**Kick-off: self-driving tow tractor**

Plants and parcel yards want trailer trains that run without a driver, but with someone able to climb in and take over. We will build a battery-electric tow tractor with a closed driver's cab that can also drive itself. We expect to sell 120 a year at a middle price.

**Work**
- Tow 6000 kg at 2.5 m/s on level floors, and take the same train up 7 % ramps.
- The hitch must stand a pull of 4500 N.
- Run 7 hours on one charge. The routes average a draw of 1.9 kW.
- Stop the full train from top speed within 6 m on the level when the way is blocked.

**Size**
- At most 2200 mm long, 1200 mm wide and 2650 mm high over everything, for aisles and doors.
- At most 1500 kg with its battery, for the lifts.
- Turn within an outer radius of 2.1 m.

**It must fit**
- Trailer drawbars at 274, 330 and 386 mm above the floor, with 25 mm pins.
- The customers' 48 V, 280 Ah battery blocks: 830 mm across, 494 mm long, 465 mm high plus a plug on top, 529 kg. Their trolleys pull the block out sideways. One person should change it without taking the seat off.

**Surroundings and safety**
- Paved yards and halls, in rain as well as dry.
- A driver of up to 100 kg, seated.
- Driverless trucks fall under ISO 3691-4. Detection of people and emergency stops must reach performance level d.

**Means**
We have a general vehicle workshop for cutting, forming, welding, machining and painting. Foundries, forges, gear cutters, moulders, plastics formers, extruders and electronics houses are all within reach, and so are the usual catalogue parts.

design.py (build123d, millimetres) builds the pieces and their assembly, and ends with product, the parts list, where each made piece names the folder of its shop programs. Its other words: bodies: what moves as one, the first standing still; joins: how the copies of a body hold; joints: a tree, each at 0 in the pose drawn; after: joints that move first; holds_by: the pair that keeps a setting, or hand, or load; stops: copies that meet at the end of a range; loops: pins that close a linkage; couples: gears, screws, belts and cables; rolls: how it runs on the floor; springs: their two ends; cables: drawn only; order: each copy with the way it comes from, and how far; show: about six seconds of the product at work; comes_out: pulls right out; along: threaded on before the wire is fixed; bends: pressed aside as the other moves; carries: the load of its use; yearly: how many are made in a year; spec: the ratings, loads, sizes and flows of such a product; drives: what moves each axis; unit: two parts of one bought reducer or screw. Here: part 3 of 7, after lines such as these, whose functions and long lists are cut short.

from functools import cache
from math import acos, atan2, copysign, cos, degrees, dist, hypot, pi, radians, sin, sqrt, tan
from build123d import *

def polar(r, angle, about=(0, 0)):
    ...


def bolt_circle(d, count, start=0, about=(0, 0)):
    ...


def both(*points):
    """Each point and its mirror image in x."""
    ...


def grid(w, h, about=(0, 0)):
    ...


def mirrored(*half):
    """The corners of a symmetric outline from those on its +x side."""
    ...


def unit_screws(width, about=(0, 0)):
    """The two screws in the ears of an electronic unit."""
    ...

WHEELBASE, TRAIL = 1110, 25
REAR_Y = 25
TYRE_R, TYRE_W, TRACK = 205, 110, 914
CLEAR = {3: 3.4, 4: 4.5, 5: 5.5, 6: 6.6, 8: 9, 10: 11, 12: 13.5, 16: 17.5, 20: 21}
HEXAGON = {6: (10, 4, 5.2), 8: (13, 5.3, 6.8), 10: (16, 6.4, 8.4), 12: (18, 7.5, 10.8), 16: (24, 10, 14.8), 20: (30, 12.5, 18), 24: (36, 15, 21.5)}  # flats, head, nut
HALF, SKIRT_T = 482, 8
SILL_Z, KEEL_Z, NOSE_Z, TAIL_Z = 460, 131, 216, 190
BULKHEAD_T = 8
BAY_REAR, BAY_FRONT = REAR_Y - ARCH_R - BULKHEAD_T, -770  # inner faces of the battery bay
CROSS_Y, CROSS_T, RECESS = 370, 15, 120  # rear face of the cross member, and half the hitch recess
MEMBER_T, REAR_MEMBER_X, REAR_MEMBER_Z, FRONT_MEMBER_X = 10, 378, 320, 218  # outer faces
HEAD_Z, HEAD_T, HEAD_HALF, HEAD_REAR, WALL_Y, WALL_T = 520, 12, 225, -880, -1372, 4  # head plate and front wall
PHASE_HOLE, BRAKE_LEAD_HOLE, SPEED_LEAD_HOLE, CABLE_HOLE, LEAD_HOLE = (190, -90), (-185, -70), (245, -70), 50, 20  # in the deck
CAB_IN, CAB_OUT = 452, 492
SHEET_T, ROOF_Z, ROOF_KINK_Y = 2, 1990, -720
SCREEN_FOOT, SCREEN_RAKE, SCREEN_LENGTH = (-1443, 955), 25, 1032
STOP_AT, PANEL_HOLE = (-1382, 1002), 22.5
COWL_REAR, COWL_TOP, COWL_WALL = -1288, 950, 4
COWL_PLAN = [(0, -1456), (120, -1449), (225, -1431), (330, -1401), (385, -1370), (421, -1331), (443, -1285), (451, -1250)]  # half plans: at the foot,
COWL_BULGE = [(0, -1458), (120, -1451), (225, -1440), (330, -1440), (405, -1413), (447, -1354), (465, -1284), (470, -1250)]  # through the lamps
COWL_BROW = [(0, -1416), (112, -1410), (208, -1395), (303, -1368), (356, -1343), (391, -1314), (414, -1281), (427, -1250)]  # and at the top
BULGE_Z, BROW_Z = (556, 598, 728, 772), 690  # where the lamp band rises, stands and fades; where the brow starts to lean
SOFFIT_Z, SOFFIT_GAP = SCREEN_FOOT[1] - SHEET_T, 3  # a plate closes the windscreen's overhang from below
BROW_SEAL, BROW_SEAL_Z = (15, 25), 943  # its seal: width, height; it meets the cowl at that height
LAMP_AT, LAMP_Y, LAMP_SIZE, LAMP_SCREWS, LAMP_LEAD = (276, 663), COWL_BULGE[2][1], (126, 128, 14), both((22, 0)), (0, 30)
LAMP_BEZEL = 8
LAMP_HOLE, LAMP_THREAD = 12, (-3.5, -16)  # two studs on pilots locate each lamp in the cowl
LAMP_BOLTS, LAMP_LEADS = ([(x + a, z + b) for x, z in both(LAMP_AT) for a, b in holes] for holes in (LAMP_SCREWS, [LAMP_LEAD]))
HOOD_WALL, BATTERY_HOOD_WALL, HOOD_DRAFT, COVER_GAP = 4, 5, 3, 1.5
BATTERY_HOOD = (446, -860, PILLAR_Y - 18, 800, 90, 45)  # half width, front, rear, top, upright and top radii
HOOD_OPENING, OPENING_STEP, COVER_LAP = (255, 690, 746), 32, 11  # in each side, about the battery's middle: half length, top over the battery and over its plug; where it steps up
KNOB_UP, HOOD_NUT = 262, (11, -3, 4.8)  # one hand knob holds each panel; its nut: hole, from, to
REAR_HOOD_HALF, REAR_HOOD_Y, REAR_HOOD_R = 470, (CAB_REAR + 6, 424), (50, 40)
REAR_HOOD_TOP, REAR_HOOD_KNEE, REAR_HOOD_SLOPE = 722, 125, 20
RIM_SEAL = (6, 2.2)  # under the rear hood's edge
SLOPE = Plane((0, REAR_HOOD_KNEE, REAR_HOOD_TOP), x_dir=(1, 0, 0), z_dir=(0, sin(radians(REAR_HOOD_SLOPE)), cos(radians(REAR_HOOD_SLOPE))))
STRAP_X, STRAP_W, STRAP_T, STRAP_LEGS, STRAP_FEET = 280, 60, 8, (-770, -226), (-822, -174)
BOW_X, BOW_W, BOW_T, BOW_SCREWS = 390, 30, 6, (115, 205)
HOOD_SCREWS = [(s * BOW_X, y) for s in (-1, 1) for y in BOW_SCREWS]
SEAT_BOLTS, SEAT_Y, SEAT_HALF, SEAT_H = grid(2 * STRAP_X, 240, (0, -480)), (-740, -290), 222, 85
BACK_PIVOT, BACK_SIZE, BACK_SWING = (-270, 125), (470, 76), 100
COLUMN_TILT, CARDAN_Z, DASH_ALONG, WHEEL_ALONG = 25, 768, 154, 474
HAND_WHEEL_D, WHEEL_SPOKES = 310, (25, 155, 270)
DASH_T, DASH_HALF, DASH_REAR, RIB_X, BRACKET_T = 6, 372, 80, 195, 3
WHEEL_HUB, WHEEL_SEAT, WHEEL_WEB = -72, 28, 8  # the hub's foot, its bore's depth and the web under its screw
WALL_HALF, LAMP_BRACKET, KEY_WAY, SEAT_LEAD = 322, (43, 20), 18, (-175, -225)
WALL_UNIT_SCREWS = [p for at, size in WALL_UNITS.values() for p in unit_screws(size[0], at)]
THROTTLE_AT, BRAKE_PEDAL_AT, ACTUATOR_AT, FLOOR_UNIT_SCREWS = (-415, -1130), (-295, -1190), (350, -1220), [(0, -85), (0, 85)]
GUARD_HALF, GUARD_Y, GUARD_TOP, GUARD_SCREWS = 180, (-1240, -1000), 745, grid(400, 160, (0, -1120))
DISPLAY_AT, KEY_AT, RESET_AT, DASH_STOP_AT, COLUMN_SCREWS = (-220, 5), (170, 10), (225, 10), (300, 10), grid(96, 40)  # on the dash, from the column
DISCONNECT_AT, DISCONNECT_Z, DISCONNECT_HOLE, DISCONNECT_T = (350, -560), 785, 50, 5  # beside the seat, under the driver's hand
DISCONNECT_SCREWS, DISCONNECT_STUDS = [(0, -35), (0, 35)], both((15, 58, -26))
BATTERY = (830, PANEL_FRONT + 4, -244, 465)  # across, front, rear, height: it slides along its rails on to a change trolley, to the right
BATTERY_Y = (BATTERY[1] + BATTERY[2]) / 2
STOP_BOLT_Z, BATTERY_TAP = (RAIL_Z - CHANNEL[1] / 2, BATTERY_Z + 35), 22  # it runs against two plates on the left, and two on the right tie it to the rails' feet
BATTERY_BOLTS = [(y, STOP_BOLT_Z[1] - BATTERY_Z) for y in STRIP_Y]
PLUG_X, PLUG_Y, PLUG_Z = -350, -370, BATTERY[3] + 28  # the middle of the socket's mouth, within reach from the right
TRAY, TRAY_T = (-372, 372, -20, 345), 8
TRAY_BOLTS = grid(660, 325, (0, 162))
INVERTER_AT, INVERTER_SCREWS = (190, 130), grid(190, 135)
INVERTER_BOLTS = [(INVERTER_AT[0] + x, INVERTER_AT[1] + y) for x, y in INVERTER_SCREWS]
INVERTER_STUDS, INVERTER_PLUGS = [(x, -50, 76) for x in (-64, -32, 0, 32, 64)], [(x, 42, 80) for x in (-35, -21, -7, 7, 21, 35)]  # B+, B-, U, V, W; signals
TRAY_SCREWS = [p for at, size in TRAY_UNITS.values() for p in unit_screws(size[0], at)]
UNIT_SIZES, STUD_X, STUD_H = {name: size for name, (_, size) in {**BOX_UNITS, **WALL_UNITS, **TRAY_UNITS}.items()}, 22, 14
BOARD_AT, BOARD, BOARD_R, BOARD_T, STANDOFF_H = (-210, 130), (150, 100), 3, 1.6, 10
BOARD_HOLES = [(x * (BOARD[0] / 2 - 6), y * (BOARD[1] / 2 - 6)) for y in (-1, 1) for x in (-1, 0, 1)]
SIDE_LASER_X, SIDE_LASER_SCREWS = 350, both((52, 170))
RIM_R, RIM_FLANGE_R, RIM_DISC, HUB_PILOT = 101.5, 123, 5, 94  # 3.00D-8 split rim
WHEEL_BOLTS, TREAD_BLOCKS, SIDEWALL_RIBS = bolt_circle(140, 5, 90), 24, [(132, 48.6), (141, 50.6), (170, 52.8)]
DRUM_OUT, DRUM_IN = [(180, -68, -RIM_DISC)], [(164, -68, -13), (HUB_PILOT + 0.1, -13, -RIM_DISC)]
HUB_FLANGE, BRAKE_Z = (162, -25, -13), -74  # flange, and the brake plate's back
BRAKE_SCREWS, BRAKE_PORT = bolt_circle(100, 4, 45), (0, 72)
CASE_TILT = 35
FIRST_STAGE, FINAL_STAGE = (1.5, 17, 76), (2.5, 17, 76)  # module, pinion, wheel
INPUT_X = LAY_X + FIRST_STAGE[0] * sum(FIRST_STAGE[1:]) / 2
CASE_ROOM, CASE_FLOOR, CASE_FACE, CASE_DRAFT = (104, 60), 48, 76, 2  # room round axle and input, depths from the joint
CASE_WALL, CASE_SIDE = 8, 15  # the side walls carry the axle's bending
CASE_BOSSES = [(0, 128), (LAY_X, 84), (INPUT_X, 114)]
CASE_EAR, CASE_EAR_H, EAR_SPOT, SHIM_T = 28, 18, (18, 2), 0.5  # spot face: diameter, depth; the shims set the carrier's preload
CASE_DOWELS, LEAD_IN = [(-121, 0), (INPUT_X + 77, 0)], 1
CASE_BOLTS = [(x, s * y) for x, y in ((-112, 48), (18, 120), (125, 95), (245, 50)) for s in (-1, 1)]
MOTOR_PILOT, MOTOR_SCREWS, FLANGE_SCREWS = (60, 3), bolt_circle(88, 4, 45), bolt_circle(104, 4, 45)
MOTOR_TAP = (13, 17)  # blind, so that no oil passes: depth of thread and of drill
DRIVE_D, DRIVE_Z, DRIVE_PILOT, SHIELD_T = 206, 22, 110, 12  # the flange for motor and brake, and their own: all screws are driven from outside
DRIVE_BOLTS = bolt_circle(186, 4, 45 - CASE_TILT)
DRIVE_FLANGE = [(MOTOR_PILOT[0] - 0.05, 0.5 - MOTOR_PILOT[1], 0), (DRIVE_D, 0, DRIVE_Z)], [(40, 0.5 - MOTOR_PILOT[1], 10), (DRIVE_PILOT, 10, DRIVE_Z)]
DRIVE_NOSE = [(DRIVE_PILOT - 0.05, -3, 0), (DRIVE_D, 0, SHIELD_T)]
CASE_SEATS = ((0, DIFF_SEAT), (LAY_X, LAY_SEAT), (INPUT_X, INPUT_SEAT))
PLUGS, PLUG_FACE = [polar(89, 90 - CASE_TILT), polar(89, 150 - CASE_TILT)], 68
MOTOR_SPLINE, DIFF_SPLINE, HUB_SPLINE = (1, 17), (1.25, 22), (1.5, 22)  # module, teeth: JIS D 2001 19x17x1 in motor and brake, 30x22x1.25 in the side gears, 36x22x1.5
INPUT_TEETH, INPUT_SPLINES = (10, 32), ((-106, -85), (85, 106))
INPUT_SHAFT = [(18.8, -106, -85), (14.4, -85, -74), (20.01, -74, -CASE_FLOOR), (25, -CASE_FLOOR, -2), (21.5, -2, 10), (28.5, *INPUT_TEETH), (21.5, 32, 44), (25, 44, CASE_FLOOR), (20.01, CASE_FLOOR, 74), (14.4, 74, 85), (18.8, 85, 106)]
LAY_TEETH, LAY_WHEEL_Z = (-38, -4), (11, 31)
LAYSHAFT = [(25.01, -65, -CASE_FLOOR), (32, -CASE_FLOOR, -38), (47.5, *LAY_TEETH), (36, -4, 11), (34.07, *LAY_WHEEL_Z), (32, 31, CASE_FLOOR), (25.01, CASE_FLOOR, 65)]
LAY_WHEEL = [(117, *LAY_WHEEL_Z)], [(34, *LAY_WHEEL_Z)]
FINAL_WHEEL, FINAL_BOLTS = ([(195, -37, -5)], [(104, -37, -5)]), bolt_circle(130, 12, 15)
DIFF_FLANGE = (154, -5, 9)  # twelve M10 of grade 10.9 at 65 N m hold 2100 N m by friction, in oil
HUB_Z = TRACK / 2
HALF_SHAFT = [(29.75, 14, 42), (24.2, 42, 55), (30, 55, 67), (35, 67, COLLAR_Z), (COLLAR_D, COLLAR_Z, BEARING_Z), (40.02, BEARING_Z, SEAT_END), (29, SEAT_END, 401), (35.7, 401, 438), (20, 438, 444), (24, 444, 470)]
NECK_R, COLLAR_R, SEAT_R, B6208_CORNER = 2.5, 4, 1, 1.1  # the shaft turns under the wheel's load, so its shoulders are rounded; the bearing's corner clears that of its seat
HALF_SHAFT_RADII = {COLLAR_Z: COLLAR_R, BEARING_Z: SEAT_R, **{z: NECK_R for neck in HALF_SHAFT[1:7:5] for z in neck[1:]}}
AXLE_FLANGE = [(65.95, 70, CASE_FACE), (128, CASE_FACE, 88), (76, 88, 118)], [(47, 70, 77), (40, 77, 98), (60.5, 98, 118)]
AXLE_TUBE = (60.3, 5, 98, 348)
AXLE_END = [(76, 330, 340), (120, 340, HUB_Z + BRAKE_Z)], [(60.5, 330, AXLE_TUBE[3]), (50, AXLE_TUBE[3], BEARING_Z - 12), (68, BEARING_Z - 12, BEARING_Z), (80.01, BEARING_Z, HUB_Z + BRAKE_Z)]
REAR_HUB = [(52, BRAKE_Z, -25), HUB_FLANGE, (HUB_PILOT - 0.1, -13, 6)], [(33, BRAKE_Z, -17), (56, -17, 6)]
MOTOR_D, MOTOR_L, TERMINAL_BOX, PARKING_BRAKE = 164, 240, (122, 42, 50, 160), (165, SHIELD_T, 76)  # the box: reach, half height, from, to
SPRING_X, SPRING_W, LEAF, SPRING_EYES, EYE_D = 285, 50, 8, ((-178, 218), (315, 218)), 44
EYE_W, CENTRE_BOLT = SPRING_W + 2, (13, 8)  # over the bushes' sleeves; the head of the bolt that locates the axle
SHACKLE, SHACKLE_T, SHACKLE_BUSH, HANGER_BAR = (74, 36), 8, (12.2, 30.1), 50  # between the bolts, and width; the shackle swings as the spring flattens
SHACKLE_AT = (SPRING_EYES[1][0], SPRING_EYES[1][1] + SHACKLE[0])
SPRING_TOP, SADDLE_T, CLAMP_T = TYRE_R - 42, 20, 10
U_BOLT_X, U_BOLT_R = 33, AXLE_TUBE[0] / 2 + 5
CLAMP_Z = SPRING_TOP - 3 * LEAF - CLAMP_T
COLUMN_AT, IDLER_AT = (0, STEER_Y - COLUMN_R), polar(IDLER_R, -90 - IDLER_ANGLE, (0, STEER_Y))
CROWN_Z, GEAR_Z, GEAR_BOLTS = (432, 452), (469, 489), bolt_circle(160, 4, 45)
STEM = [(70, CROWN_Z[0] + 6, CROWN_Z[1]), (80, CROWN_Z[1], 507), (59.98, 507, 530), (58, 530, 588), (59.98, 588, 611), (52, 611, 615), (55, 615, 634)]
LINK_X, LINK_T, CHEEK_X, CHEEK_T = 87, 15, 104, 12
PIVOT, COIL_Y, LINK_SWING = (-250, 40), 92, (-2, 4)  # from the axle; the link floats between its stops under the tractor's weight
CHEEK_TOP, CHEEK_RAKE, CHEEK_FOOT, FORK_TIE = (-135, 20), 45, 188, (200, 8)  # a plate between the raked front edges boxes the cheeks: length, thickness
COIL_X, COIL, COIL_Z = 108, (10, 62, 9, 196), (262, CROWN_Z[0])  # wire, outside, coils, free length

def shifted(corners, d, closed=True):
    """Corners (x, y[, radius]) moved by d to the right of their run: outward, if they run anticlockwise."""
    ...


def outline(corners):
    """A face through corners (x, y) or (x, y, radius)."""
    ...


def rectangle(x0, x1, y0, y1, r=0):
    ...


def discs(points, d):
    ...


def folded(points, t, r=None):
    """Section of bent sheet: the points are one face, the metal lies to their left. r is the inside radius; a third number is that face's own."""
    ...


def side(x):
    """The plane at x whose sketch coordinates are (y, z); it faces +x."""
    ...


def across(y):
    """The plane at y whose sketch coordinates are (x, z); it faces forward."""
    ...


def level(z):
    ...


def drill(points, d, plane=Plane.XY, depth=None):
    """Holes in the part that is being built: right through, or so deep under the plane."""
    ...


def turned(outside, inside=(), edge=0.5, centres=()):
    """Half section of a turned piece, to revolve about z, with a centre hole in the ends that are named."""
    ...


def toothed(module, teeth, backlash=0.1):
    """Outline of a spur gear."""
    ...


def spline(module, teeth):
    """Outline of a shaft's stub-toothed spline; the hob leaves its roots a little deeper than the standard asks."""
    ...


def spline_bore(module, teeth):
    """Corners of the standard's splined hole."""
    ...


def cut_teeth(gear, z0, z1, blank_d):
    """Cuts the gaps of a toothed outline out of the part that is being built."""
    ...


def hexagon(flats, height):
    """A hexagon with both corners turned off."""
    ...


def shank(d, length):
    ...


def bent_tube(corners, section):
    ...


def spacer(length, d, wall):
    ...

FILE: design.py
# ======== Covers


def cowl_plan(z):
    """Half the cowl's outer plan at height z."""
    ease = lambda a, b: (lambda t: t * t * (3 - 2 * t))(min(max((z - a) / (b - a), 0), 1))
    bulge = ease(*BULGE_Z[:2]) - ease(*BULGE_Z[2:])
    brow = max((z - BROW_Z) / (COWL_TOP - BROW_Z), 0) ** 3.5 if z > BULGE_Z[2] else 0
    return [Vector(*p) + (Vector(*b) - Vector(*p)) * bulge + (Vector(*t) - Vector(*p)) * brow for p, b, t in zip(COWL_PLAN, COWL_BULGE, COWL_BROW)]


def cowl_section(z, wall):
    """The cowl's outline at height z, a wall further in. It is straight behind each lamp."""
    @cache
    def face(height):
        p = cowl_plan(height)
        flat = (p[3] - p[2]).normalized()
        nose = Edge.make_spline(p[:3], [Vector(1, 0), flat])
        corner = Edge.make_spline(p[3:], [flat, (p[7] - p[6]).normalized()])
        return [(e @ (k / n), e % (k / n)) for e, n in ((nose, 4), (corner, 8)) for k in range(n + 1)]

    def inside(k):
        """The k-th point, moved a wall along the surface's normal, from the height that brings it to z."""
        height = z
        for _ in range(3 if wall else 1):
            (here, way), (below, _), (above, _) = (face(round(height, 1) + dz)[k] for dz in (0, -1, 1))
            inward = Vector(-way.Y, way.X)
            lean = atan2((above - below).dot(inward), 2)
            height = z + wall * sin(lean)
        return here + inward * wall * cos(lean) + Vector(0, 0, z), way

    points, ways = (list(column) for column in zip(*map(inside, range(14))))
    flip = lambda v: Vector(-v.X, v.Y, v.Z)
    right = [flip(p) for p in points]
    back = [Vector(s * points[-1].X, COWL_REAR + 60 + wall, z) for s in (1, -1)]
    return Face(Wire([
        Edge.make_spline(right[4:0:-1] + points[:5], [-flip(ways[4]), ways[4]], parameters=list(range(9))),
        Edge.make_line(points[4], points[5]), Edge.make_spline(points[5:], [ways[5], ways[-1]], parameters=list(range(9))),
        Edge.make_line(points[-1], back[0]), Edge.make_line(*back), Edge.make_line(back[1], right[-1]),
        Edge.make_spline(right[:4:-1], [-flip(ways[-1]), -flip(ways[5])], parameters=list(range(9))), Edge.make_line(right[5], right[4])]))


@cache
def cowl_body(wall):
    with BuildPart() as part:
        loft([cowl_section(z, wall) for z in range(SILL_Z - 24, COWL_TOP + 20, 10)])
    return part.part


@cache
def make_cowl():
    with BuildPart() as part:
        add(cowl_body(0) - cowl_body(COWL_WALL))
        for trim in (across(COWL_REAR), level(SILL_Z + COVER_GAP), -level(COWL_TOP - COVER_GAP)):
            split(bisect_by=trim, keep=Keep.TOP)
        drill(LAMP_BOLTS + LAMP_LEADS, LAMP_HOLE, across(LAMP_Y - 1), 10)
    return part.part


def brow_plan(out):
    """The cowl's outline at its seal, so far out, laid on z = 0."""
    return Pos(0, 0, -BROW_SEAL_Z) * cowl_section(BROW_SEAL_Z, -out)


@cache
def make_soffit():
    half = CAB_IN - SHEET_T
    with BuildPart() as part:
        extrude(rectangle(-half, half, SCREEN_FOOT[0] + 5, COWL_REAR + 3 + SHEET_T), amount=SHEET_T)
        extrude(brow_plan(SOFFIT_GAP), amount=SHEET_T, dir=(0, 0, 1), mode=Mode.SUBTRACT)
    return part.part


@cache
def make_brow_seal():
    """z = 0 is the soffit; the cowl's brow presses into its lower edge."""
    with BuildPart() as part:
        extrude(brow_plan(BROW_SEAL[0]), amount=BROW_SEAL[1], dir=(0, 0, -1))
        extrude(brow_plan(0), amount=BROW_SEAL[1], dir=(0, 0, -1), mode=Mode.SUBTRACT)
        split(bisect_by=across(COWL_REAR + 3), keep=Keep.TOP)
    return part.part


def lamp_outline(inset=0):
    """A rounded square with bowed sides."""
    w, h = (size / 2 for size in LAMP_SIZE[:2])
    return outline(shifted(mirrored((0, -h - 1, 250), (w - 4, 4 - h, 32), (w + 1, 0, 250), (w - 4, h - 4, 32), (0, h + 1, 250)), -inset))


@cache
def make_headlamp():
    """Bezel and back; z = 0 is the cowl."""
    depth = LAMP_SIZE[2]
    with BuildPart() as part:
        extrude(level(0.8) * lamp_outline(), amount=depth - 0.8)
        fillet(part.edges().group_by(Axis.Z)[-1], 3)
        extrude(discs(LAMP_SCREWS, 20), amount=1)
        extrude(discs(LAMP_SCREWS, LAMP_HOLE - 0.5), amount=LAMP_THREAD[0])
        extrude(level(depth) * lamp_outline(LAMP_BEZEL), amount=-3, mode=Mode.SUBTRACT)
        extrude(discs(LAMP_SCREWS, 6), amount=LAMP_THREAD[1])
    return part.part


@cache
def make_lamp_lens():
    """Fluted, with a bull's-eye in front of the emitter."""
    face = LAMP_SIZE[2] + 4
    with BuildPart() as part:
        extrude(level(face - 7) * lamp_outline(LAMP_BEZEL), amount=7)
        fillet(part.edges().group_by(Axis.Z)[-1], 4)
        for x in range(-40, 41, 10):
            extrude(across(0) * outline([(x, face - 1.2), (x + 3, face + 0.5), (x - 3, face + 0.5)]), amount=44 - x * x / 130, both=True, mode=Mode.SUBTRACT)
        revolve(Plane.XZ * outline([(0, face - 2), (17, face - 2), (17, face + 1), (14, face + 1), (13, face + 0.2), (11, face + 0.2), (7, face + 3, 8), (0, face + 3)]))
    return part.part


@cache
def make_indicator():
    """The lens that wraps round the lamp's outer side."""
    w, h, depth = LAMP_SIZE
    with BuildPart() as part:
        extrude(across(0) * outline([(w / 2 - 24, 1), (w / 2 + 6, 1), (w / 2 + 40, -7), (w / 2 + 42, 1, 4), (w / 2 + 4, depth - 2, 20), (w / 2 - 24, depth - 2)]), amount=h / 2, both=True)
        extrude(level(-10) * outline([(0, 4 - h / 2), (w / 2 + 43, 8 - h / 2, 16), (w / 2 + 43, h / 2 - 8, 16), (0, h / 2 - 4)]), amount=30, mode=Mode.INTERSECT)
        extrude(lamp_outline(), amount=depth, mode=Mode.SUBTRACT)
        for x in (14, 23, 32):
            extrude(across(0) * discs([(w / 2 + x, depth + 1 - x * 0.29)], 7), amount=h / 2 - 18, both=True, mode=Mode.SUBTRACT)
    return part.part


@cache
def battery_hood_body(wall):
    """Drawn longer and deeper than it is trimmed."""
    half, front, rear, top, upright_r, top_r = BATTERY_HOOD
    spare = 12 * tan(radians(HOOD_DRAFT)) - wall
    with BuildPart() as part:
        extrude(level(SILL_Z - 12) * rectangle(-half - spare, half + spare, front - spare, rear + upright_r + 20, upright_r - wall), amount=top - wall - SILL_Z + 12, taper=HOOD_DRAFT)
        fillet(part.edges().group_by(Axis.Z)[-1], top_r - wall)
    return part.part


def hood_opening():
    """Corners (y, z) of the opening in the battery hood's sides, from its rear foot."""
    half, low, high = HOOD_OPENING
    front, step, rear = BATTERY_Y - half, BATTERY_Y + OPENING_STEP, BATTERY_Y + half
    return [(rear, SILL_Z - 20), (rear, high, 10), (step, high, 10), (step, low, 10), (front, low, 10), (front, SILL_Z - 20)]


@cache
def make_battery_hood():
    with BuildPart() as part:
        add(battery_hood_body(0) - battery_hood_body(BATTERY_HOOD_WALL))
        extrude(level(SILL_Z + COVER_GAP) * rectangle(-500, 500, -1000, BATTERY_HOOD[2]), amount=500, mode=Mode.INTERSECT)
        drill(SEAT_BOLTS, CLEAR[8])
        drill([SEAT_LEAD], 12)
        drill([DISCONNECT_AT], DISCONNECT_HOLE)
        extrude(side(0) * outline(hood_opening()), amount=HALF, both=True, mode=Mode.SUBTRACT)
        for knob in KNOBS:
            drill([(0, 0)], HOOD_NUT[0], Plane(knob).offset(1), BATTERY_HOOD_WALL + 2)
    return part.part


@cache
def rear_hood_body(wall):
    """Drawn longer and deeper than it is trimmed."""
    (front, rear), (upright_r, top_r) = REAR_HOOD_Y, REAR_HOOD_R
    spare = 12 * tan(radians(HOOD_DRAFT)) - wall
    roof = shifted([(front - 200, REAR_HOOD_TOP), (REAR_HOOD_KNEE, REAR_HOOD_TOP, 400), polar(500, -REAR_HOOD_SLOPE, (REAR_HOOD_KNEE, REAR_HOOD_TOP))], wall, closed=False)
    with BuildPart() as part:
        extrude(level(SILL_Z - 12) * rectangle(-REAR_HOOD_HALF - spare, REAR_HOOD_HALF + spare, front - upright_r - 20, rear + spare, upright_r - wall), amount=300, taper=HOOD_DRAFT)
        extrude(side(0) * outline([*roof, (roof[2][0], 400), (roof[0][0], 400)]), amount=500, both=True, mode=Mode.INTERSECT)
        top = [face for face in part.faces() if face.normal_at().Z > 0.5]
        fillet([e for face in top for e in face.edges() if sum(e.is_same(other) for f in top for other in f.edges()) == 1], top_r - wall)
    return part.part


@cache
def make_rear_hood():
    with BuildPart() as part:
        add(rear_hood_body(0) - rear_hood_body(HOOD_WALL))
        extrude(level(SILL_Z + COVER_GAP) * rectangle(-500, 500, REAR_HOOD_Y[0], 500), amount=500, mode=Mode.INTERSECT)
        drill(HOOD_SCREWS, CLEAR[6], SLOPE, HOOD_WALL + 1)
    return part.part


@cache
def make_hood_seal():
    """z = 0 is the cab's rear wall; the hood's front edge presses into it."""
    half = REAR_HOOD_HALF - (REAR_HOOD_TOP - SILL_Z) * tan(radians(HOOD_DRAFT))
    edge = mirrored((REAR_HOOD_HALF, SILL_Z + 3), (half, REAR_HOOD_TOP, REAR_HOOD_R[1]))
    with BuildPart() as part:
        extrude(folded(shifted(edge, 3, closed=False), 10), amount=5.5)
    return part.part


@cache
def make_rim_seal():
    """z = 0 is the deck; the hood's lower edge presses into it."""
    (front, rear), (width, height) = REAR_HOOD_Y, RIM_SEAL
    with BuildPart() as part:
        extrude(folded(mirrored((REAR_HOOD_HALF, front + 1.5), (REAR_HOOD_HALF, rear, REAR_HOOD_R[0])), width), amount=height)
    return part.part


def bow_seat(along, depth=0):
    """The bow's top face under a hood screw; the bow is drawn in (y, z)."""
    _, y, z = SLOPE.from_local_coords((0, along, -HOOD_WALL - depth))
    return Plane((y, z, 0), z_dir=(SLOPE.z_dir.Y, SLOPE.z_dir.Z, 0))


def bow_line():
    (y0, z0, _), (y1, z1, _) = (bow_seat(along, BOW_T / 2).origin for along in (BOW_SCREWS[0] - 40, BOW_SCREWS[1] + 40))
    return [(y0, SILL_Z), (y0, z0, 14), (y1, z1, 14), (y1, SILL_Z)]


@cache
def make_hood_bow():
    with BuildPart() as part:
        add(bent_tube(bow_line(), rectangle(-BOW_W / 2, BOW_W / 2, -BOW_T / 2, BOW_T / 2)))
        for y in BOW_SCREWS:
            drill([(0, 0)], 6, bow_seat(y), BOW_T)
    return part.part


@cache
def make_seat_strap():
    top, (front, rear) = BATTERY_HOOD[3] - BATTERY_HOOD_WALL - STRAP_T, STRAP_LEGS
    with BuildPart() as part:
        extrude(side(0) * folded([(STRAP_FEET[0] - 16, SILL_Z), (front + STRAP_T, SILL_Z), (front + STRAP_T, top), (rear - STRAP_T, top), (rear - STRAP_T, SILL_Z), (STRAP_FEET[1] + 16, SILL_Z)], STRAP_T, 12), amount=STRAP_W / 2, both=True)
        drill([(0, y) for y in STRAP_FEET], CLEAR[8])
        drill([(0, y) for x, y in SEAT_BOLTS if x > 0], 8)
    return part.part

# ======== Driver's place


@cache
def make_seat():
    """Pan, cushion and the brackets of the folding back; z = 0 is the hood."""
    (front, rear), (y, z) = SEAT_Y, BACK_PIVOT
    with BuildPart() as part:
        extrude(level(16) * rectangle(-SEAT_HALF, SEAT_HALF, front, rear, 50), amount=SEAT_H - 16)
        fillet(part.edges().group_by(Axis.Z)[-1], 26)
        extrude(rectangle(-SEAT_HALF + 30, SEAT_HALF - 30, front + 40, rear - 10), amount=17)
        extrude(rectangle(-STRAP_X - 16, STRAP_X + 16, SEAT_BOLTS[0][1] - 25, y + 70, 10), amount=5)
        for x in (-SEAT_HALF - 8, SEAT_HALF + 1):
            extrude(side(x) * outline([(y - 50, 5), (y + 70, 5), (y + 70, z + 40, 20), (y - 25, z + 40, 20)]), amount=7)
        for x in (-SEAT_HALF - 1, SEAT_HALF + 1):
            extrude(side(x) * discs([BACK_PIVOT], 16), amount=25, dir=(-copysign(1, x), 0, 0))
        extrude(side(0) * discs([polar(hypot(BACK_SIZE[1] / 2 + 8, 22), 180 - BACK_SWING - degrees(atan2(BACK_SIZE[1] / 2 + 8, 22)), BACK_PIVOT)], 16), amount=SEAT_HALF + 2, both=True)
        drill(SEAT_BOLTS, CLEAR[8])
    return part.part


@cache
def make_seat_back():
    """As it lies folded forward, its ribbed face down; the origin is on its pivot."""
    length, depth = BACK_SIZE
    with BuildPart() as part:
        extrude(level(BACK_PIVOT[1] * -1 + SEAT_H) * outline(mirrored((SEAT_HALF, 18, 20), (SEAT_HALF - 4, -260, 300), (SEAT_HALF - 45, -length, 70))[::-1]), amount=depth / 2 + BACK_PIVOT[1] - SEAT_H)
        fillet(part.edges().group_by(Axis.Z)[-1], 14)
        fillet(part.edges().group_by(Axis.Z)[0], 16)
        for y in (-110, -220, -370):
            extrude(level(SEAT_H - BACK_PIVOT[1]) * rectangle(-120, 120, y - 5, y + 5, 4), amount=6, mode=Mode.SUBTRACT)
        drill([(0, 0)], 16.4, side(0))
    return part.part


def dash_point(along):
    """A point (y, z) of the sloping dash, so far behind the column."""
    return polar(along, -COLUMN_TILT, polar(DASH_ALONG, 90 - COLUMN_TILT, (COLUMN_AT[1], CARDAN_Z)))


@cache
def make_dash():
    top, (y, z) = COWL_TOP + DASH_T, dash_point(0)
    knee = (y - (top - z) / tan(radians(COLUMN_TILT)), top)
    slope = Plane((0, y, z), x_dir=(1, 0, 0), z_dir=(0, sin(radians(COLUMN_TILT)), cos(radians(COLUMN_TILT))))
    with BuildPart() as part:
        extrude(side(0) * folded([dash_point(DASH_REAR), knee, (-1440, top)], DASH_T), amount=DASH_HALF, both=True)
        extrude(level(800) * outline(mirrored((DASH_HALF, -1100), (DASH_HALF, knee[0] - 6), (300, COWL_BROW[3][1], 200), (0, COWL_BROW[0][1] - 14, 900))), amount=200, mode=Mode.INTERSECT)
        drill([(0, 0)], 46, slope, DASH_T)
        drill(COLUMN_SCREWS, 6, slope, DASH_T)
        drill(unit_screws(240, DISPLAY_AT), 5, slope, DASH_T)
        drill([KEY_AT, RESET_AT, DASH_STOP_AT, DISPLAY_AT], PANEL_HOLE, slope, DASH_T)
    return part.part


@cache
def make_front_wall():
    with BuildPart() as part:
        extrude(outline(mirrored((WALL_HALF, SILL_Z), (WALL_HALF, 730, 20), (RIB_X, 810, 40), (RIB_X, COWL_TOP))), amount=WALL_T)
        extrude(rectangle(-150, 150, 560, 760, 40), amount=WALL_T, mode=Mode.SUBTRACT)
        drill(LAMP_BOLTS, KEY_WAY)
        drill(LAMP_LEADS, LEAD_HOLE)
        drill(WALL_UNIT_SCREWS, CLEAR[5])
    return part.part


@cache
def make_wall_rib():
    face = WALL_Y - WALL_T
    with BuildPart() as part:
        extrude(outline([(face, SILL_Z), (face, COWL_TOP), (face - 12, COWL_TOP), (face - 44, 780, 100), (face - 44, SILL_Z)]), amount=DASH_T)
    return part.part


@cache
def make_lamp_bracket():
    """z = 0 is the front wall; the cowl is clamped between its back and the lamp."""
    (half, height), depth = LAMP_BRACKET, WALL_Y - WALL_T - LAMP_Y - COWL_WALL
    with BuildPart() as part:
        extrude(across(0) * folded([(half, 0), (half, depth), (-half, depth), (-half, 0)], BRACKET_T), amount=height, both=True)
        drill(LAMP_SCREWS, CLEAR[6])
    return part.part


@cache
def make_guard():
    (front, rear), foot = GUARD_Y, GUARD_SCREWS[1][0] + 14
    with BuildPart() as part:
        extrude(across(rear) * folded([(-foot, HEAD_Z), (SHEET_T - GUARD_HALF, HEAD_Z), (SHEET_T - GUARD_HALF, GUARD_TOP), (GUARD_HALF - SHEET_T, GUARD_TOP), (GUARD_HALF - SHEET_T, HEAD_Z), (foot, HEAD_Z)], SHEET_T), amount=rear - front)
        extrude(side(0) * folded([(rear - 10, GUARD_TOP), (rear + 6, GUARD_TOP), (rear + 6, HEAD_Z + 24)], SHEET_T), amount=GUARD_HALF - 6, both=True)
        drill(GUARD_SCREWS, CLEAR[6])
    return part.part


@cache
def make_hand_wheel():
    """z = 0 is the middle of the rim."""
    rim_r = HAND_WHEEL_D / 2 - 14
    with BuildPart() as part:
        revolve(Plane.XZ * outline([(0, WHEEL_HUB), (34, WHEEL_HUB), (56, -24, 8), (48, -10, 6), (0, -8)]))
        for angle in WHEEL_SPOKES:
            extrude(Rot(0, 0, angle) * (across(0) * outline([(30, -58), (rim_r + 2, -7), (rim_r - 1, 7), (30, -32)])), amount=14, both=True)
        Torus(rim_r, 14)
        finger = extrude(side(rim_r - 16) * discs([(0, -24)], 24), amount=32, mode=Mode.PRIVATE)
        add([Rot(0, 0, angle) * finger for angle in range(0, 360, 10) if all(abs(angle - spoke) > 12 for spoke in WHEEL_SPOKES)], mode=Mode.SUBTRACT)
        knob = polar(rim_r - 24, WHEEL_SPOKES[1])
        extrude(level(-12) * discs([knob], 14), amount=52)
        revolve(Pos(*knob) * (Plane.XZ * outline([(0, 30), (14, 30), (27, 58, 16), (0, 76)])), Axis((*knob, 0), (0, 0, 1)))
        extrude(level(WHEEL_HUB) * (discs([(0, 0)], 18) - rectangle(7, 10, -9, 9)), amount=WHEEL_SEAT, mode=Mode.SUBTRACT)
        drill([(0, 0)], CLEAR[8])
        drill([(0, 0)], 15, depth=-WHEEL_HUB - WHEEL_SEAT - WHEEL_WEB)
    return part.part


@cache
def make_display():
    with BuildPart() as part:
        extrude(rectangle(-120, 120, -20, 20, 6), amount=4)
        extrude(rectangle(-100, 100, -62, 62, 8), amount=26)
        extrude(level(26) * rectangle(-80, 80, -46, 46, 2), amount=-1.5, mode=Mode.SUBTRACT)
        drill(unit_screws(240), CLEAR[5])
    return part.part


@cache
def make_key_switch():
    with BuildPart() as part:
        revolve(turned([(20, -40, -14), (22, -14, 0), (30, 0, 14)]))
        extrude(across(0) * rectangle(-11, 11, 14, 40, 4), amount=1.5, both=True)
    return part.part


@cache
def make_reset_button():
    with BuildPart() as part:
        revolve(turned([(20, -40, -14), (22, -14, 0), (30, 0, 10), (22, 10, 13)]))
    return part.part


@cache
def make_disconnect_bracket():
    near = STRAP_X + STRAP_W / 2 - DISCONNECT_AT[0]
    with BuildPart() as part:
        extrude(outline([(near, -55), (34, -46, 12), (34, 46, 12), (near, 55)]), amount=DISCONNECT_T)
        drill([(0, 0)], DISCONNECT_HOLE - 2)
        drill(DISCONNECT_SCREWS, CLEAR[5])
    return part.part


@cache
def make_disconnect():
    """A blow on the knob parts the battery's plus lead, and it latches open. z = 0 is its mounting face."""
    collar = DISCONNECT_HOLE - 2.5
    with BuildPart() as part:
        extrude(rectangle(-30, 30, -44, 44, 6), amount=-42)
        revolve(Plane.XZ * outline([(0, 0), (collar / 2, 0), (collar / 2, 18), (9, 20), (9, 32), (23, 35), (23, 46, 6), (0, 50)]))
        extrude(across(44) * discs([p[::2] for p in DISCONNECT_STUDS], 14), amount=-STUD_H)
        drill(DISCONNECT_SCREWS, 5, depth=10)
    return part.part


@cache
def make_pedal(width):
    with BuildPart() as part:
        extrude(rectangle(-28, 28, -100, 100, 8), amount=5)
        extrude(side(0) * outline([(-55, 5), (62, 5), (62, 22), (20, 45), (-55, 45, 10)]), amount=22, both=True)
        extrude(side(0) * folded([(-66, 118), (66, 16)], 10), amount=width / 2, both=True)
        drill(FLOOR_UNIT_SCREWS, CLEAR[6])
    return part.part


@cache
def make_brake_actuator():
    with BuildPart() as part:
        extrude(rectangle(-45, 45, -100, 100, 8), amount=5)
        extrude(rectangle(-42, 42, -65, 10, 6), amount=95)
        extrude(across(68) * discs([(0, 48)], 36), amount=60)
        extrude(level(95) * discs([(0, -28)], 66), amount=85)
        extrude(level(60) * discs([(0, 42)], 46), amount=70)
        drill(FLOOR_UNIT_SCREWS, CLEAR[6])
    return part.part

# ======== Battery and electrics


def plug_nose(grip=0):
    """One bevelled corner keys it."""
    return outline(shifted([(-33, -12, 3), (33, -12, 3), (33, 4), (25, 12), (-33, 12, 3)], grip))


@cache
def make_battery():
    """The cells sit in a ballasted steel tray, of a lead-acid battery's size and weight; its lower edges are bevelled to ride on to the rails."""
    width, front, rear, height = BATTERY
    with BuildPart() as part:
        extrude(rectangle(-width / 2, width / 2, front, rear, 8), amount=height)
        chamfer(part.edges().group_by(Axis.Z)[0], 5)
        extrude(level(height) * rectangle(20 - width / 2, width / 2 - 20, front + 20, rear - 20, 10), amount=6)
        extrude(level(height + 6) * rectangle(PLUG_X - 42, PLUG_X + 42, PLUG_Y - 80, PLUG_Y, 5), amount=42)
        extrude(across(PLUG_Y) * plug_nose().moved(Pos(PLUG_X, PLUG_Z)), amount=32, mode=Mode.SUBTRACT)
        for x in (BATTERY_TAP - width / 2, width / 2):
            drill(BATTERY_BOLTS, 12, side(x), BATTERY_TAP)
            drill([(BATTERY_Y, height - 35)], 26, side(x), BATTERY_TAP)  # for the lifting hooks
    return part.part


@cache
def make_battery_plug():
    with BuildPart() as part:
        extrude(across(0) * plug_nose(0.03), amount=30)
        extrude(level(-18) * rectangle(-40, 40, 0, 70, 5), amount=36)
        extrude(level(18) * rectangle(-30, 30, 40, 52), amount=22)
    return part.part


@cache
def make_tray():
    with BuildPart() as part:
        extrude(rectangle(*TRAY, 10), amount=TRAY_T)
        drill(TRAY_BOLTS, CLEAR[8])
        drill(TRAY_SCREWS, 5)
        drill(INVERTER_BOLTS, 6)
        drill([(BOARD_AT[0] + x, BOARD_AT[1] + y) for x, y in BOARD_HOLES], 4)
    return part.part


@cache
def make_inverter():
    with BuildPart() as part:
        extrude(rectangle(-106, 106, -78, 78, 6), amount=10)
        extrude(level(10) * rectangle(-84, 84, -74, 74, 10), amount=52)
        fillet(part.edges().group_by(Axis.Z)[-1], 5)
        extrude(level(62) * discs([p[:2] for p in INVERTER_STUDS], 18), amount=STUD_H)
        extrude(level(62) * rectangle(-42, 42, 25, 58, 4), amount=18)
        drill(INVERTER_SCREWS, CLEAR[6])
    return part.part


@cache
def make_switchgear(width, depth, height):
    """A contactor or fuse block with two power studs."""
    with BuildPart() as part:
        extrude(rectangle(-width / 2, width / 2, -depth / 2, depth / 2, 4), amount=4)
        extrude(rectangle(18 - width / 2, width / 2 - 18, -depth / 2, depth / 2, depth / 3), amount=height)
        extrude(level(height) * discs(both((STUD_X, 0)), 14), amount=STUD_H)
        drill(unit_screws(width), CLEAR[5])
    return part.part


@cache
def make_vehicle_board():
    with BuildPart() as part:
        extrude(rectangle(-BOARD[0] / 2, BOARD[0] / 2, -BOARD[1] / 2, BOARD[1] / 2, BOARD_R), amount=BOARD_T)
        drill(BOARD_HOLES, 4.3)
    return part.part


@cache
def make_standoff():
    with BuildPart() as part:
        add(hexagon(7, STANDOFF_H))
        revolve(shank(4, 6))
        drill([(0, 0)], 4, level(STANDOFF_H), 7)
    return part.part


@cache
def make_side_laser():
    """z = 0 is the bulkhead; its window hangs below the skirt."""
    top = SIDE_LASER_SCREWS[0][1]
    with BuildPart() as part:
        extrude(rectangle(-62, 62, top - 15, top + 15, 6), amount=5)
        extrude(rectangle(-40, 40, KEEL_Z + 2, top + 28, 6), amount=80)
        extrude(across(KEEL_Z + 2) * discs([(0, 42)], 70), amount=26, taper=10)
        drill(SIDE_LASER_SCREWS, CLEAR[6])
    return part.part

# ======== Wheels and brakes


@cache
def make_tyre():
    half = [(RIM_R, 39), (RIM_FLANGE_R + 1, 41), (RIM_FLANGE_R + 3, 48), (160, TYRE_W / 2 + 1, 60), (TYRE_R - 3, 48, 14), (TYRE_R, 14, 60)]
    with BuildPart() as part:
        revolve(Plane.XZ * outline(half + [(p[0], -p[1], *p[2:]) for p in half[::-1]]))
        groove = across(0) * outline([(TYRE_R - 8, 13), (TYRE_R + 2, 13), (TYRE_R + 2, 60), (TYRE_R - 30, 60), (TYRE_R - 27, 49), (TYRE_R - 11, 41)])
        block = extrude(groove, amount=4.5, both=True, mode=Mode.PRIVATE)
        add([Rot(0, 0, 360 * (k + s / 2) / TREAD_BLOCKS) * Rot(180 * s, 0, 0) * block for k in range(TREAD_BLOCKS) for s in (0, 1)], mode=Mode.SUBTRACT)
        for r, z in SIDEWALL_RIBS:
            revolve(Plane.XZ * discs([(r, -z), (r, z)], 5))
        for z in (-17, 11):
            revolve(Plane.XZ * rectangle(TYRE_R - 7, TYRE_R + 2, z, z + 6), mode=Mode.SUBTRACT)
    return part.part


@cache
def make_rim():
    half = [(HUB_PILOT / 2, RIM_DISC), (RIM_R - 5, RIM_DISC, 5), (RIM_R - 5, 43.5, 7), (RIM_FLANGE_R - 3, 46), (RIM_FLANGE_R, 49), (RIM_FLANGE_R + 1, 41), (RIM_R, 39)]
    with BuildPart() as part:
        revolve(Plane.XZ * outline(half + [(p[0], -p[1], *p[2:]) for p in half[::-1]]))
        for p in bolt_circle(154, 5, 126):
            add(Pos(*p, RIM_DISC) * hexagon(16, 9))
            extrude(level(RIM_DISC) * discs([p], 10), amount=14)
        drill(WHEEL_BOLTS, CLEAR[12])
    return part.part


@cache
def make_drum():
    with BuildPart() as part:
        revolve(turned(DRUM_OUT, DRUM_IN, 1))
        drill(WHEEL_BOLTS, CLEAR[12])
    return part.part


@cache
def make_drum_brake():
    """Back plate, two shoes, wheel cylinder, adjuster and return springs."""
    lining = DRUM_IN[0][0] / 2 - 0.5
    with BuildPart() as part:
        extrude(discs([(0, 0)], 184) - discs([(0, 0)], 68), amount=4)
        for s in (-1, 1):
            sector = outline([(0, 0), (s * 70, -130), (s * 150, 0), (s * 70, 130)])
            extrude(level(10) * (discs([(0, 0)], 2 * lining) - discs([(0, 0)], 2 * lining - 14) & sector), amount=34)
            extrude(level(25) * (discs([(0, 0)], 2 * lining - 12) - discs([(0, 0)], 122) & sector), amount=4)
            extrude(discs([(s * 68, 0)], 9), amount=36)
            extrude(side(-46) * discs([(s * 49, 27)], 7), amount=92)
        extrude(side(-33) * discs([(BRAKE_PORT[1] - 9, 27)], 21), amount=66)
        extrude(rectangle(-12, 12, BRAKE_PORT[1] - 16, BRAKE_PORT[1] + 4), amount=27)
        extrude(side(-35) * discs([(-64, 27)], 12), amount=70)
        drill(BRAKE_SCREWS, CLEAR[8], level(4), 4)
    return part.part

# ======== Rear axle


def case_plan(grow):
    """The room in the gear case, grown all round."""
    big, small = (r + grow for r in CASE_ROOM)
    angle = degrees(acos((big - small) / INPUT_X))
    with BuildSketch() as sketch:
        with BuildLine():
            ThreePointArc(polar(big, angle), (-big, 0), polar(big, -angle))
            Line(polar(big, -angle), polar(small, -angle, (INPUT_X, 0)))
            ThreePointArc(polar(small, -angle, (INPUT_X, 0)), (INPUT_X + small, 0), polar(small, angle, (INPUT_X, 0)))
            Line(polar(small, angle, (INPUT_X, 0)), polar(big, angle))
        make_face()
    return sketch.sketch


def case_casting(stock=0):
    """Half the gear case as it leaves the sand, with stock on its joint and its bosses."""
    lean, back = tan(radians(CASE_DRAFT)), CASE_FLOOR + CASE_SIDE
    cone = lambda p, d, z0, z1: Pos(*p, z0) * Cone(d / 2, d / 2 - lean * (z1 - z0), z1 - z0, align=(Align.CENTER, Align.CENTER, Align.MIN), mode=Mode.PRIVATE)
    with BuildPart() as part:
        extrude(level(-stock) * case_plan(CASE_WALL + lean * stock), amount=back + stock, taper=CASE_DRAFT)
        fillet(part.edges().group_by(Axis.Z)[-1], 10)
        add([cone(p, CASE_EAR + 2 * lean * stock, -stock, CASE_EAR_H + EAR_SPOT[1]) for p in CASE_BOLTS + CASE_DOWELS])
        add([cone((x, 0), d + 2, back - 6, CASE_FACE + stock) for x, d in CASE_BOSSES] + [cone(p, 34, back - 10, PLUG_FACE + stock) for p in PLUGS])
        fillet([e for e in part.edges(Select.NEW) if back - 1 < (e @ 0.5).Z], 3)
        room = extrude(level(-stock) * case_plan(lean * stock), amount=CASE_FLOOR + stock, taper=CASE_DRAFT, mode=Mode.PRIVATE)
        add(room.fillet(4, room.edges().group_by(Axis.Z)[-1]), mode=Mode.SUBTRACT)
    return part.part


@cache
def make_gear_case():
    with BuildPart() as part:
        add(case_casting())
        for x, seat in CASE_SEATS:
            with Locations((x, 0, CASE_FLOOR + LEAD_IN / 2)):
                Cone(seat[0][0] / 2 + LEAD_IN, seat[0][0] / 2, LEAD_IN, mode=Mode.SUBTRACT)
            for d, z0, z1 in seat:
                drill([(x, 0)], d, level(z1), z1 - z0)
        drill([(INPUT_X, 0)], MOTOR_PILOT[0], level(CASE_FACE), MOTOR_PILOT[1])
        drill(CASE_BOLTS, CLEAR[8])
        drill(CASE_BOLTS, EAR_SPOT[0], level(CASE_EAR_H + EAR_SPOT[1]), EAR_SPOT[1])
        drill(CASE_DOWELS, 8)
        for d, depth in zip((8, 6.8), MOTOR_TAP):
            drill([(INPUT_X + x, y) for x, y in MOTOR_SCREWS], d, level(CASE_FACE), depth)
        drill(FLANGE_SCREWS, 10)  # they hold the casting on the mill; their screws go in with thread sealant
        drill(PLUGS, 16)
    return part.part


@cache
def make_dowel():
    """A slotted spring pin, as it sits in an 8 mm hole."""
    with BuildPart() as part:
        revolve(turned([(8.08, 0, 30)], [(5, 0, 30)]))
        extrude(rectangle(0, 5, -0.4, 0.4), amount=30, mode=Mode.SUBTRACT)
    return part.part


@cache
def make_oil_plug(breather):
    with BuildPart() as part:
        add(hexagon(22, 8))
        revolve(shank(16, 12))
        if breather:
            revolve(turned([(10, 8, 12), (18, 12, 22)]))
    return part.part


@cache
def make_input_shaft():
    with BuildPart() as part:
        revolve(turned(INPUT_SHAFT, centres=["+Z", "-Z"]))
        cut_teeth(toothed(*FIRST_STAGE[:2]), *INPUT_TEETH, INPUT_SHAFT[5][0])
        for span in INPUT_SPLINES:
            cut_teeth(spline(*MOTOR_SPLINE), *span, INPUT_SHAFT[0][0])
    return part.part


@cache
def make_layshaft():
    with BuildPart() as part:
        revolve(turned(LAYSHAFT))
        cut_teeth(toothed(*FINAL_STAGE[:2]), *LAY_TEETH, LAYSHAFT[2][0])
    return part.part


@cache
def make_lay_wheel():
    with BuildPart() as part:
        extrude(level(LAY_WHEEL_Z[0]) * toothed(*FIRST_STAGE[::2]), amount=LAY_WHEEL_Z[1] - LAY_WHEEL_Z[0])
        revolve(turned([(LAY_WHEEL[0][0][0] + 4, *LAY_WHEEL_Z)], LAY_WHEEL[1]), mode=Mode.INTERSECT)
    return part.part


@cache
def make_final_wheel():
    (d, z0, z1), = FINAL_WHEEL[0]
    with BuildPart() as part:
        extrude(level(z0) * toothed(*FINAL_STAGE[::2]), amount=z1 - z0)
        revolve(turned([(d + 4, z0, z1)], FINAL_WHEEL[1]), mode=Mode.INTERSECT)
        drill(FINAL_BOLTS, CLEAR[10])
    return part.part


@cache
def make_differential():
    """The carrier with its cross pin and two bevel pinions."""
    with BuildPart() as part:
        revolve(turned([(40.02, -66, -CASE_FLOOR), (52, -CASE_FLOOR, -44), (103.96, -44, DIFF_FLANGE[1]), DIFF_FLANGE, (103.96, DIFF_FLANGE[2], 44), (52, 44, CASE_FLOOR), (40.02, CASE_FLOOR, 66)], [(30.4, -66, -38), (84, -38, 38), (30.4, 38, 66)]))
        extrude(across(0) * rectangle(-24, 24, DIFF_FLANGE[2] + 2, 34, 8), amount=60, both=True, mode=Mode.SUBTRACT)
        extrude(side(0) * discs([(0, 0)], 14), amount=45, both=True)
        for s in (-1, 1):
            revolve(Plane.XY * outline([(s * 18, 0), (s * 18, 12), (s * 32, 22), (s * 35, 18), (s * 35, 0)]), Axis.X)
        drill(FINAL_BOLTS, 10)
    return part.part


@cache
def make_side_gear():
    with BuildPart() as part:
        revolve(Plane.XZ * outline([(0, 13), (18.5, 13), (32, 23), (32, 30), (26, 37.8), (0, 37.8)]))
        extrude(outline(spline_bore(*DIFF_SPLINE)), amount=40, mode=Mode.SUBTRACT)
    return part.part


def raceway(size, z, play=0):
    """A point (r, z) on the track of a taper roller bearing's cup."""
    _, outside, width, _, cup = size
    return outside / 2 - 4.75 - play - (z - width + cup) * tan(radians(14)), z


@cache
def make_taper_cone(size):
    """Cone, rollers and cage; z = 0 is the face that bears on the shaft's shoulder."""
    r, (width, cone, cup) = size[0] / 2, size[2:]
    with BuildPart() as part:
        revolve(Plane.XZ * outline([(r + 0.8, 0), (r + 8, 0), raceway(size, width - cup, 0.05), raceway(size, cone, 0.05), (r + 0.8, cone), (r, cone - 0.8), (r, 0.8)]))
    return part.part


@cache
def make_taper_cup(size):
    r, width, cup = size[1] / 2, size[2], size[4]
    with BuildPart() as part:
        revolve(Plane.XZ * outline([raceway(size, width - cup), (r, width - cup), (r, width - 0.75), (r - 0.75, width), raceway(size, width)]))
    return part.part


@cache
def make_half_shaft():
    with BuildPart() as part:
        revolve(turned(HALF_SHAFT, centres=["+Z", "-Z"]))
        for z, r in HALF_SHAFT_RADII.items():
            fillet(part.edges().filter_by(GeomType.CIRCLE).sort_by_distance((0, 0, z))[0], r)
        for size, (d, z0, z1), inner, outer in ((DIFF_SPLINE, HALF_SHAFT[0], 0, NECK_R), (HUB_SPLINE, HALF_SHAFT[7], NECK_R, 0)):
            cut_teeth(spline(*size), z0 - inner, z1 + outer, d)
    return part.part


@cache
def make_axle_flange():
    with BuildPart() as part:
        revolve(turned(*AXLE_FLANGE))
        drill(FLANGE_SCREWS, CLEAR[10])
    return part.part


@cache
def make_axle_tube():
    d, wall, z0, z1 = AXLE_TUBE
    return spacer(z1 - z0, d, wall)


@cache
def make_axle_end():
    with BuildPart() as part:
        revolve(turned(*AXLE_END))
        drill(BRAKE_SCREWS, 8, level(HUB_Z + BRAKE_Z), 16)
    return part.part


@cache
def make_rear_hub():
    with BuildPart() as part:
        revolve(turned(*REAR_HUB))
        extrude(level(BRAKE_Z) * outline(spline_bore(*HUB_SPLINE)), amount=-BRAKE_Z, mode=Mode.SUBTRACT)
        drill(WHEEL_BOLTS, 12)
    return part.part


@cache
def make_hub_nut():
    with BuildPart() as part:
        extrude(discs([(0, 0)], 46), amount=4)
        add(Pos(0, 0, 4) * hexagon(HEXAGON[24][0], 20))
        drill([(0, 0)], 24)
    return part.part


@cache
def make_drive_flange():
    with BuildPart() as part:
        revolve(turned(*DRIVE_FLANGE))
        drill(MOTOR_SCREWS, CLEAR[8])
        drill(DRIVE_BOLTS, 8)
    return part.part


@cache
def make_motor():
    """Finned frame with terminal box and encoder cover; z = 0 is its mounting face. No fin stands behind a screw."""
    reach, half, near, far = TERMINAL_BOX
    with BuildPart() as part:
        revolve(turned([*DRIVE_NOSE, (MOTOR_D, SHIELD_T, MOTOR_L - 20), (110, MOTOR_L - 20, MOTOR_L)], edge=1))
        with BuildSketch(level(SHIELD_T + 22)):
            with PolarLocations(MOTOR_D / 2 + 4, 32, 45 - CASE_TILT):
                Rectangle(12, 4)
        extrude(amount=MOTOR_L - SHIELD_T - 60)
        drill(DRIVE_BOLTS, 20, level(MOTOR_L), MOTOR_L - SHIELD_T)
        extrude(Rot(0, 0, 180 - CASE_TILT) * (side(70) * rectangle(-half, half, near, far, 8)), amount=reach - 70)
        revolve(turned([(34, -4, 24), (100.6, 24, 178), (25.2, 178, 208)], edge=0), mode=Mode.SUBTRACT)
        drill(DRIVE_BOLTS, CLEAR[8], level(SHIELD_T), SHIELD_T)
    return part.part


@cache
def make_rotor():
    """Its hollow end stands out of the motor, and takes the input shaft."""
    with BuildPart() as part:
        revolve(turned([(33.8, -14, 24.3), (100, 24.3, 177.7), (25, 177.7, 206)]))
        extrude(level(-14) * outline(spline_bore(*MOTOR_SPLINE)), amount=26, mode=Mode.SUBTRACT)
    return part.part


@cache
def make_parking_brake():
    with BuildPart() as part:
        revolve(turned([*DRIVE_NOSE, PARKING_BRAKE], edge=1))
        revolve(turned([(34, -4, 20), (142, 20, 30), (34, 30, 38)], edge=0), mode=Mode.SUBTRACT)
        drill(DRIVE_BOLTS, CLEAR[8], level(SHIELD_T), SHIELD_T)
    return part.part


@cache
def make_brake_disc():
    with BuildPart() as part:
        revolve(turned([(33.8, -14, 20.2), (140, 20.2, 29.8), (33.8, 29.8, 34)]))
        extrude(level(-14) * outline(spline_bore(*MOTOR_SPLINE)), amount=26, mode=Mode.SUBTRACT)
    return part.part


@cache
def make_leaf_spring():
    """Three leaves on their centre bolt, as they lie under load, clamped flat under the axle."""
    (front, z), (rear, _) = SPRING_EYES
    rise = lambda y, end: SPRING_TOP + (z - EYE_D / 2 + LEAF - SPRING_TOP) * ((abs(y - REAR_Y) - 55) / (abs(end - REAR_Y) - 55)) ** 2
    with BuildPart() as part:
        for k, share_of in enumerate((1, 0.76, 0.52)):
            with BuildSketch(side(0)):
                with BuildLine():
                    for drop in (k * LEAF, (k + 1) * LEAF):
                        Line((REAR_Y - 55, SPRING_TOP - drop), (REAR_Y + 55, SPRING_TOP - drop))
                    for end in (front, rear):
                        start, tip = REAR_Y + copysign(55, end - REAR_Y), REAR_Y + (end - REAR_Y) * share_of
                        for drop in (k * LEAF, (k + 1) * LEAF):
                            Bezier((start, SPRING_TOP - drop), ((start + tip) / 2, SPRING_TOP - drop), (tip, rise(tip, end) - drop))
                        Line((tip, rise(tip, end) - k * LEAF), (tip, rise(tip, end) - (k + 1) * LEAF))
                make_face()
            extrude(amount=SPRING_W / 2, both=True)
        extrude(side(0) * discs([(y, z + 0.5) for y, z in SPRING_EYES], EYE_D), amount=EYE_W / 2, both=True)
        extrude(level(SPRING_TOP) * discs([(0, REAR_Y)], CENTRE_BOLT[0]), amount=CENTRE_BOLT[1])
        add(Pos(0, REAR_Y, SPRING_TOP - 3 * LEAF - HEXAGON[8][2]) * hexagon(*HEXAGON[8][::2]))
        drill(SPRING_EYES, 12.2, side(0))
    return part.part


@cache
def make_spring_seat():
    with BuildPart() as part:
        extrude(rectangle(-45, 45, SPRING_TOP - TYRE_R, -12, 3) - discs([(0, 0)], AXLE_TUBE[0]), amount=SADDLE_T)
        drill([(0, SADDLE_T / 2)], CENTRE_BOLT[0] + 0.2, across(0))
    return part.part


@cache
def make_spring_clamp():
    with BuildPart() as part:
        extrude(rectangle(-50, 50, -52, 52, 10), amount=CLAMP_T)
        drill(grid(2 * U_BOLT_X, 2 * U_BOLT_R), CLEAR[10])
        drill([(0, 0)], 18)
    return part.part


@cache
def make_u_bolt():
    drop = TYRE_R - CLAMP_Z + 16
    with BuildPart() as part:
        revolve(Plane.XZ * discs([(U_BOLT_R, 0)], 10), revolution_arc=180)
        extrude(Plane.XZ * discs(both((U_BOLT_R, 0)), 10), amount=drop)
    return part.part


@cache
def make_front_hanger():
    (y, z), wall = SPRING_EYES[0], BAY_REAR + BULKHEAD_T
    with BuildPart() as part:
        extrude(outline([(wall, z - 45), (y + 24, z - 24, 20), (y + 24, z + 24, 20), (wall, z + 60)]), amount=SHACKLE_T)
        drill([(y, z)], 12.5)
    return part.part


@cache
def make_rear_hanger():
    """A block of square bar; the origin is on the shackle's pivot, and z points aft."""
    with BuildPart() as part:
        extrude(level(-HANGER_BAR / 2) * rectangle(-HANGER_BAR / 2, HANGER_BAR / 2, -HANGER_BAR / 2, HANGER_BAR / 2), amount=HANGER_BAR / 2 + CROSS_Y - CROSS_T - SHACKLE_AT[0])
        drill([(0, 0)], round(SHACKLE_BUSH[1]), side(0))
    return part.part


@cache
def make_shackle_bush():
    bore, outside = SHACKLE_BUSH
    with BuildPart() as part:
        revolve(turned([(18, -EYE_W / 2, 1 - EYE_W / 2), (outside, 1 - EYE_W / 2, EYE_W / 2 - 1), (18, EYE_W / 2 - 1, EYE_W / 2)], [(bore, -EYE_W / 2, EYE_W / 2)], 0.4))
    return part.part


@cache
def make_shackle():
    with BuildPart() as part:
        with BuildSketch():
            with Locations((SHACKLE_AT[0], SHACKLE_AT[1] - SHACKLE[0] / 2)):
                SlotCenterToCenter(*SHACKLE, rotation=90)
        extrude(amount=SHACKLE_T)
        drill([SPRING_EYES[1], SHACKLE_AT], 12.5)
    return part.part


@cache
def make_bump_plate():
    with BuildPart() as part:
        extrude(rectangle(-22, 22, -35, 35, 5), amount=MEMBER_T)
        drill([(0, 0)], 8)
    return part.part


@cache
def make_bump_stop():
    with BuildPart() as part:
        revolve(Plane.XZ * outline([(0, 0), (20, 0), (16, 24, 8), (0, 24)]))
        revolve(shank(8, MEMBER_T - 1))
    return part.part

# ======== Fork and steering


@cache
def make_crown():
    with BuildPart() as part:
        extrude(outline(mirrored((CHEEK_X + CHEEK_T + 8, TRAIL + CHEEK_TOP[0] - 14, 12), (CHEEK_X + CHEEK_T + 8, 50, 20), (COIL_X + 36, 85, 20), (COIL_X + 36, TRAIL + COIL_Y + 36, 34))), amount=CROWN_Z[1] - CROWN_Z[0])
        drill([(0, 0)], STEM[0][0] + 0.4)
        drill(GEAR_BOLTS, 10)
        drill(both((COIL_X, TRAIL + COIL_Y)), 20.4)
    return part.part
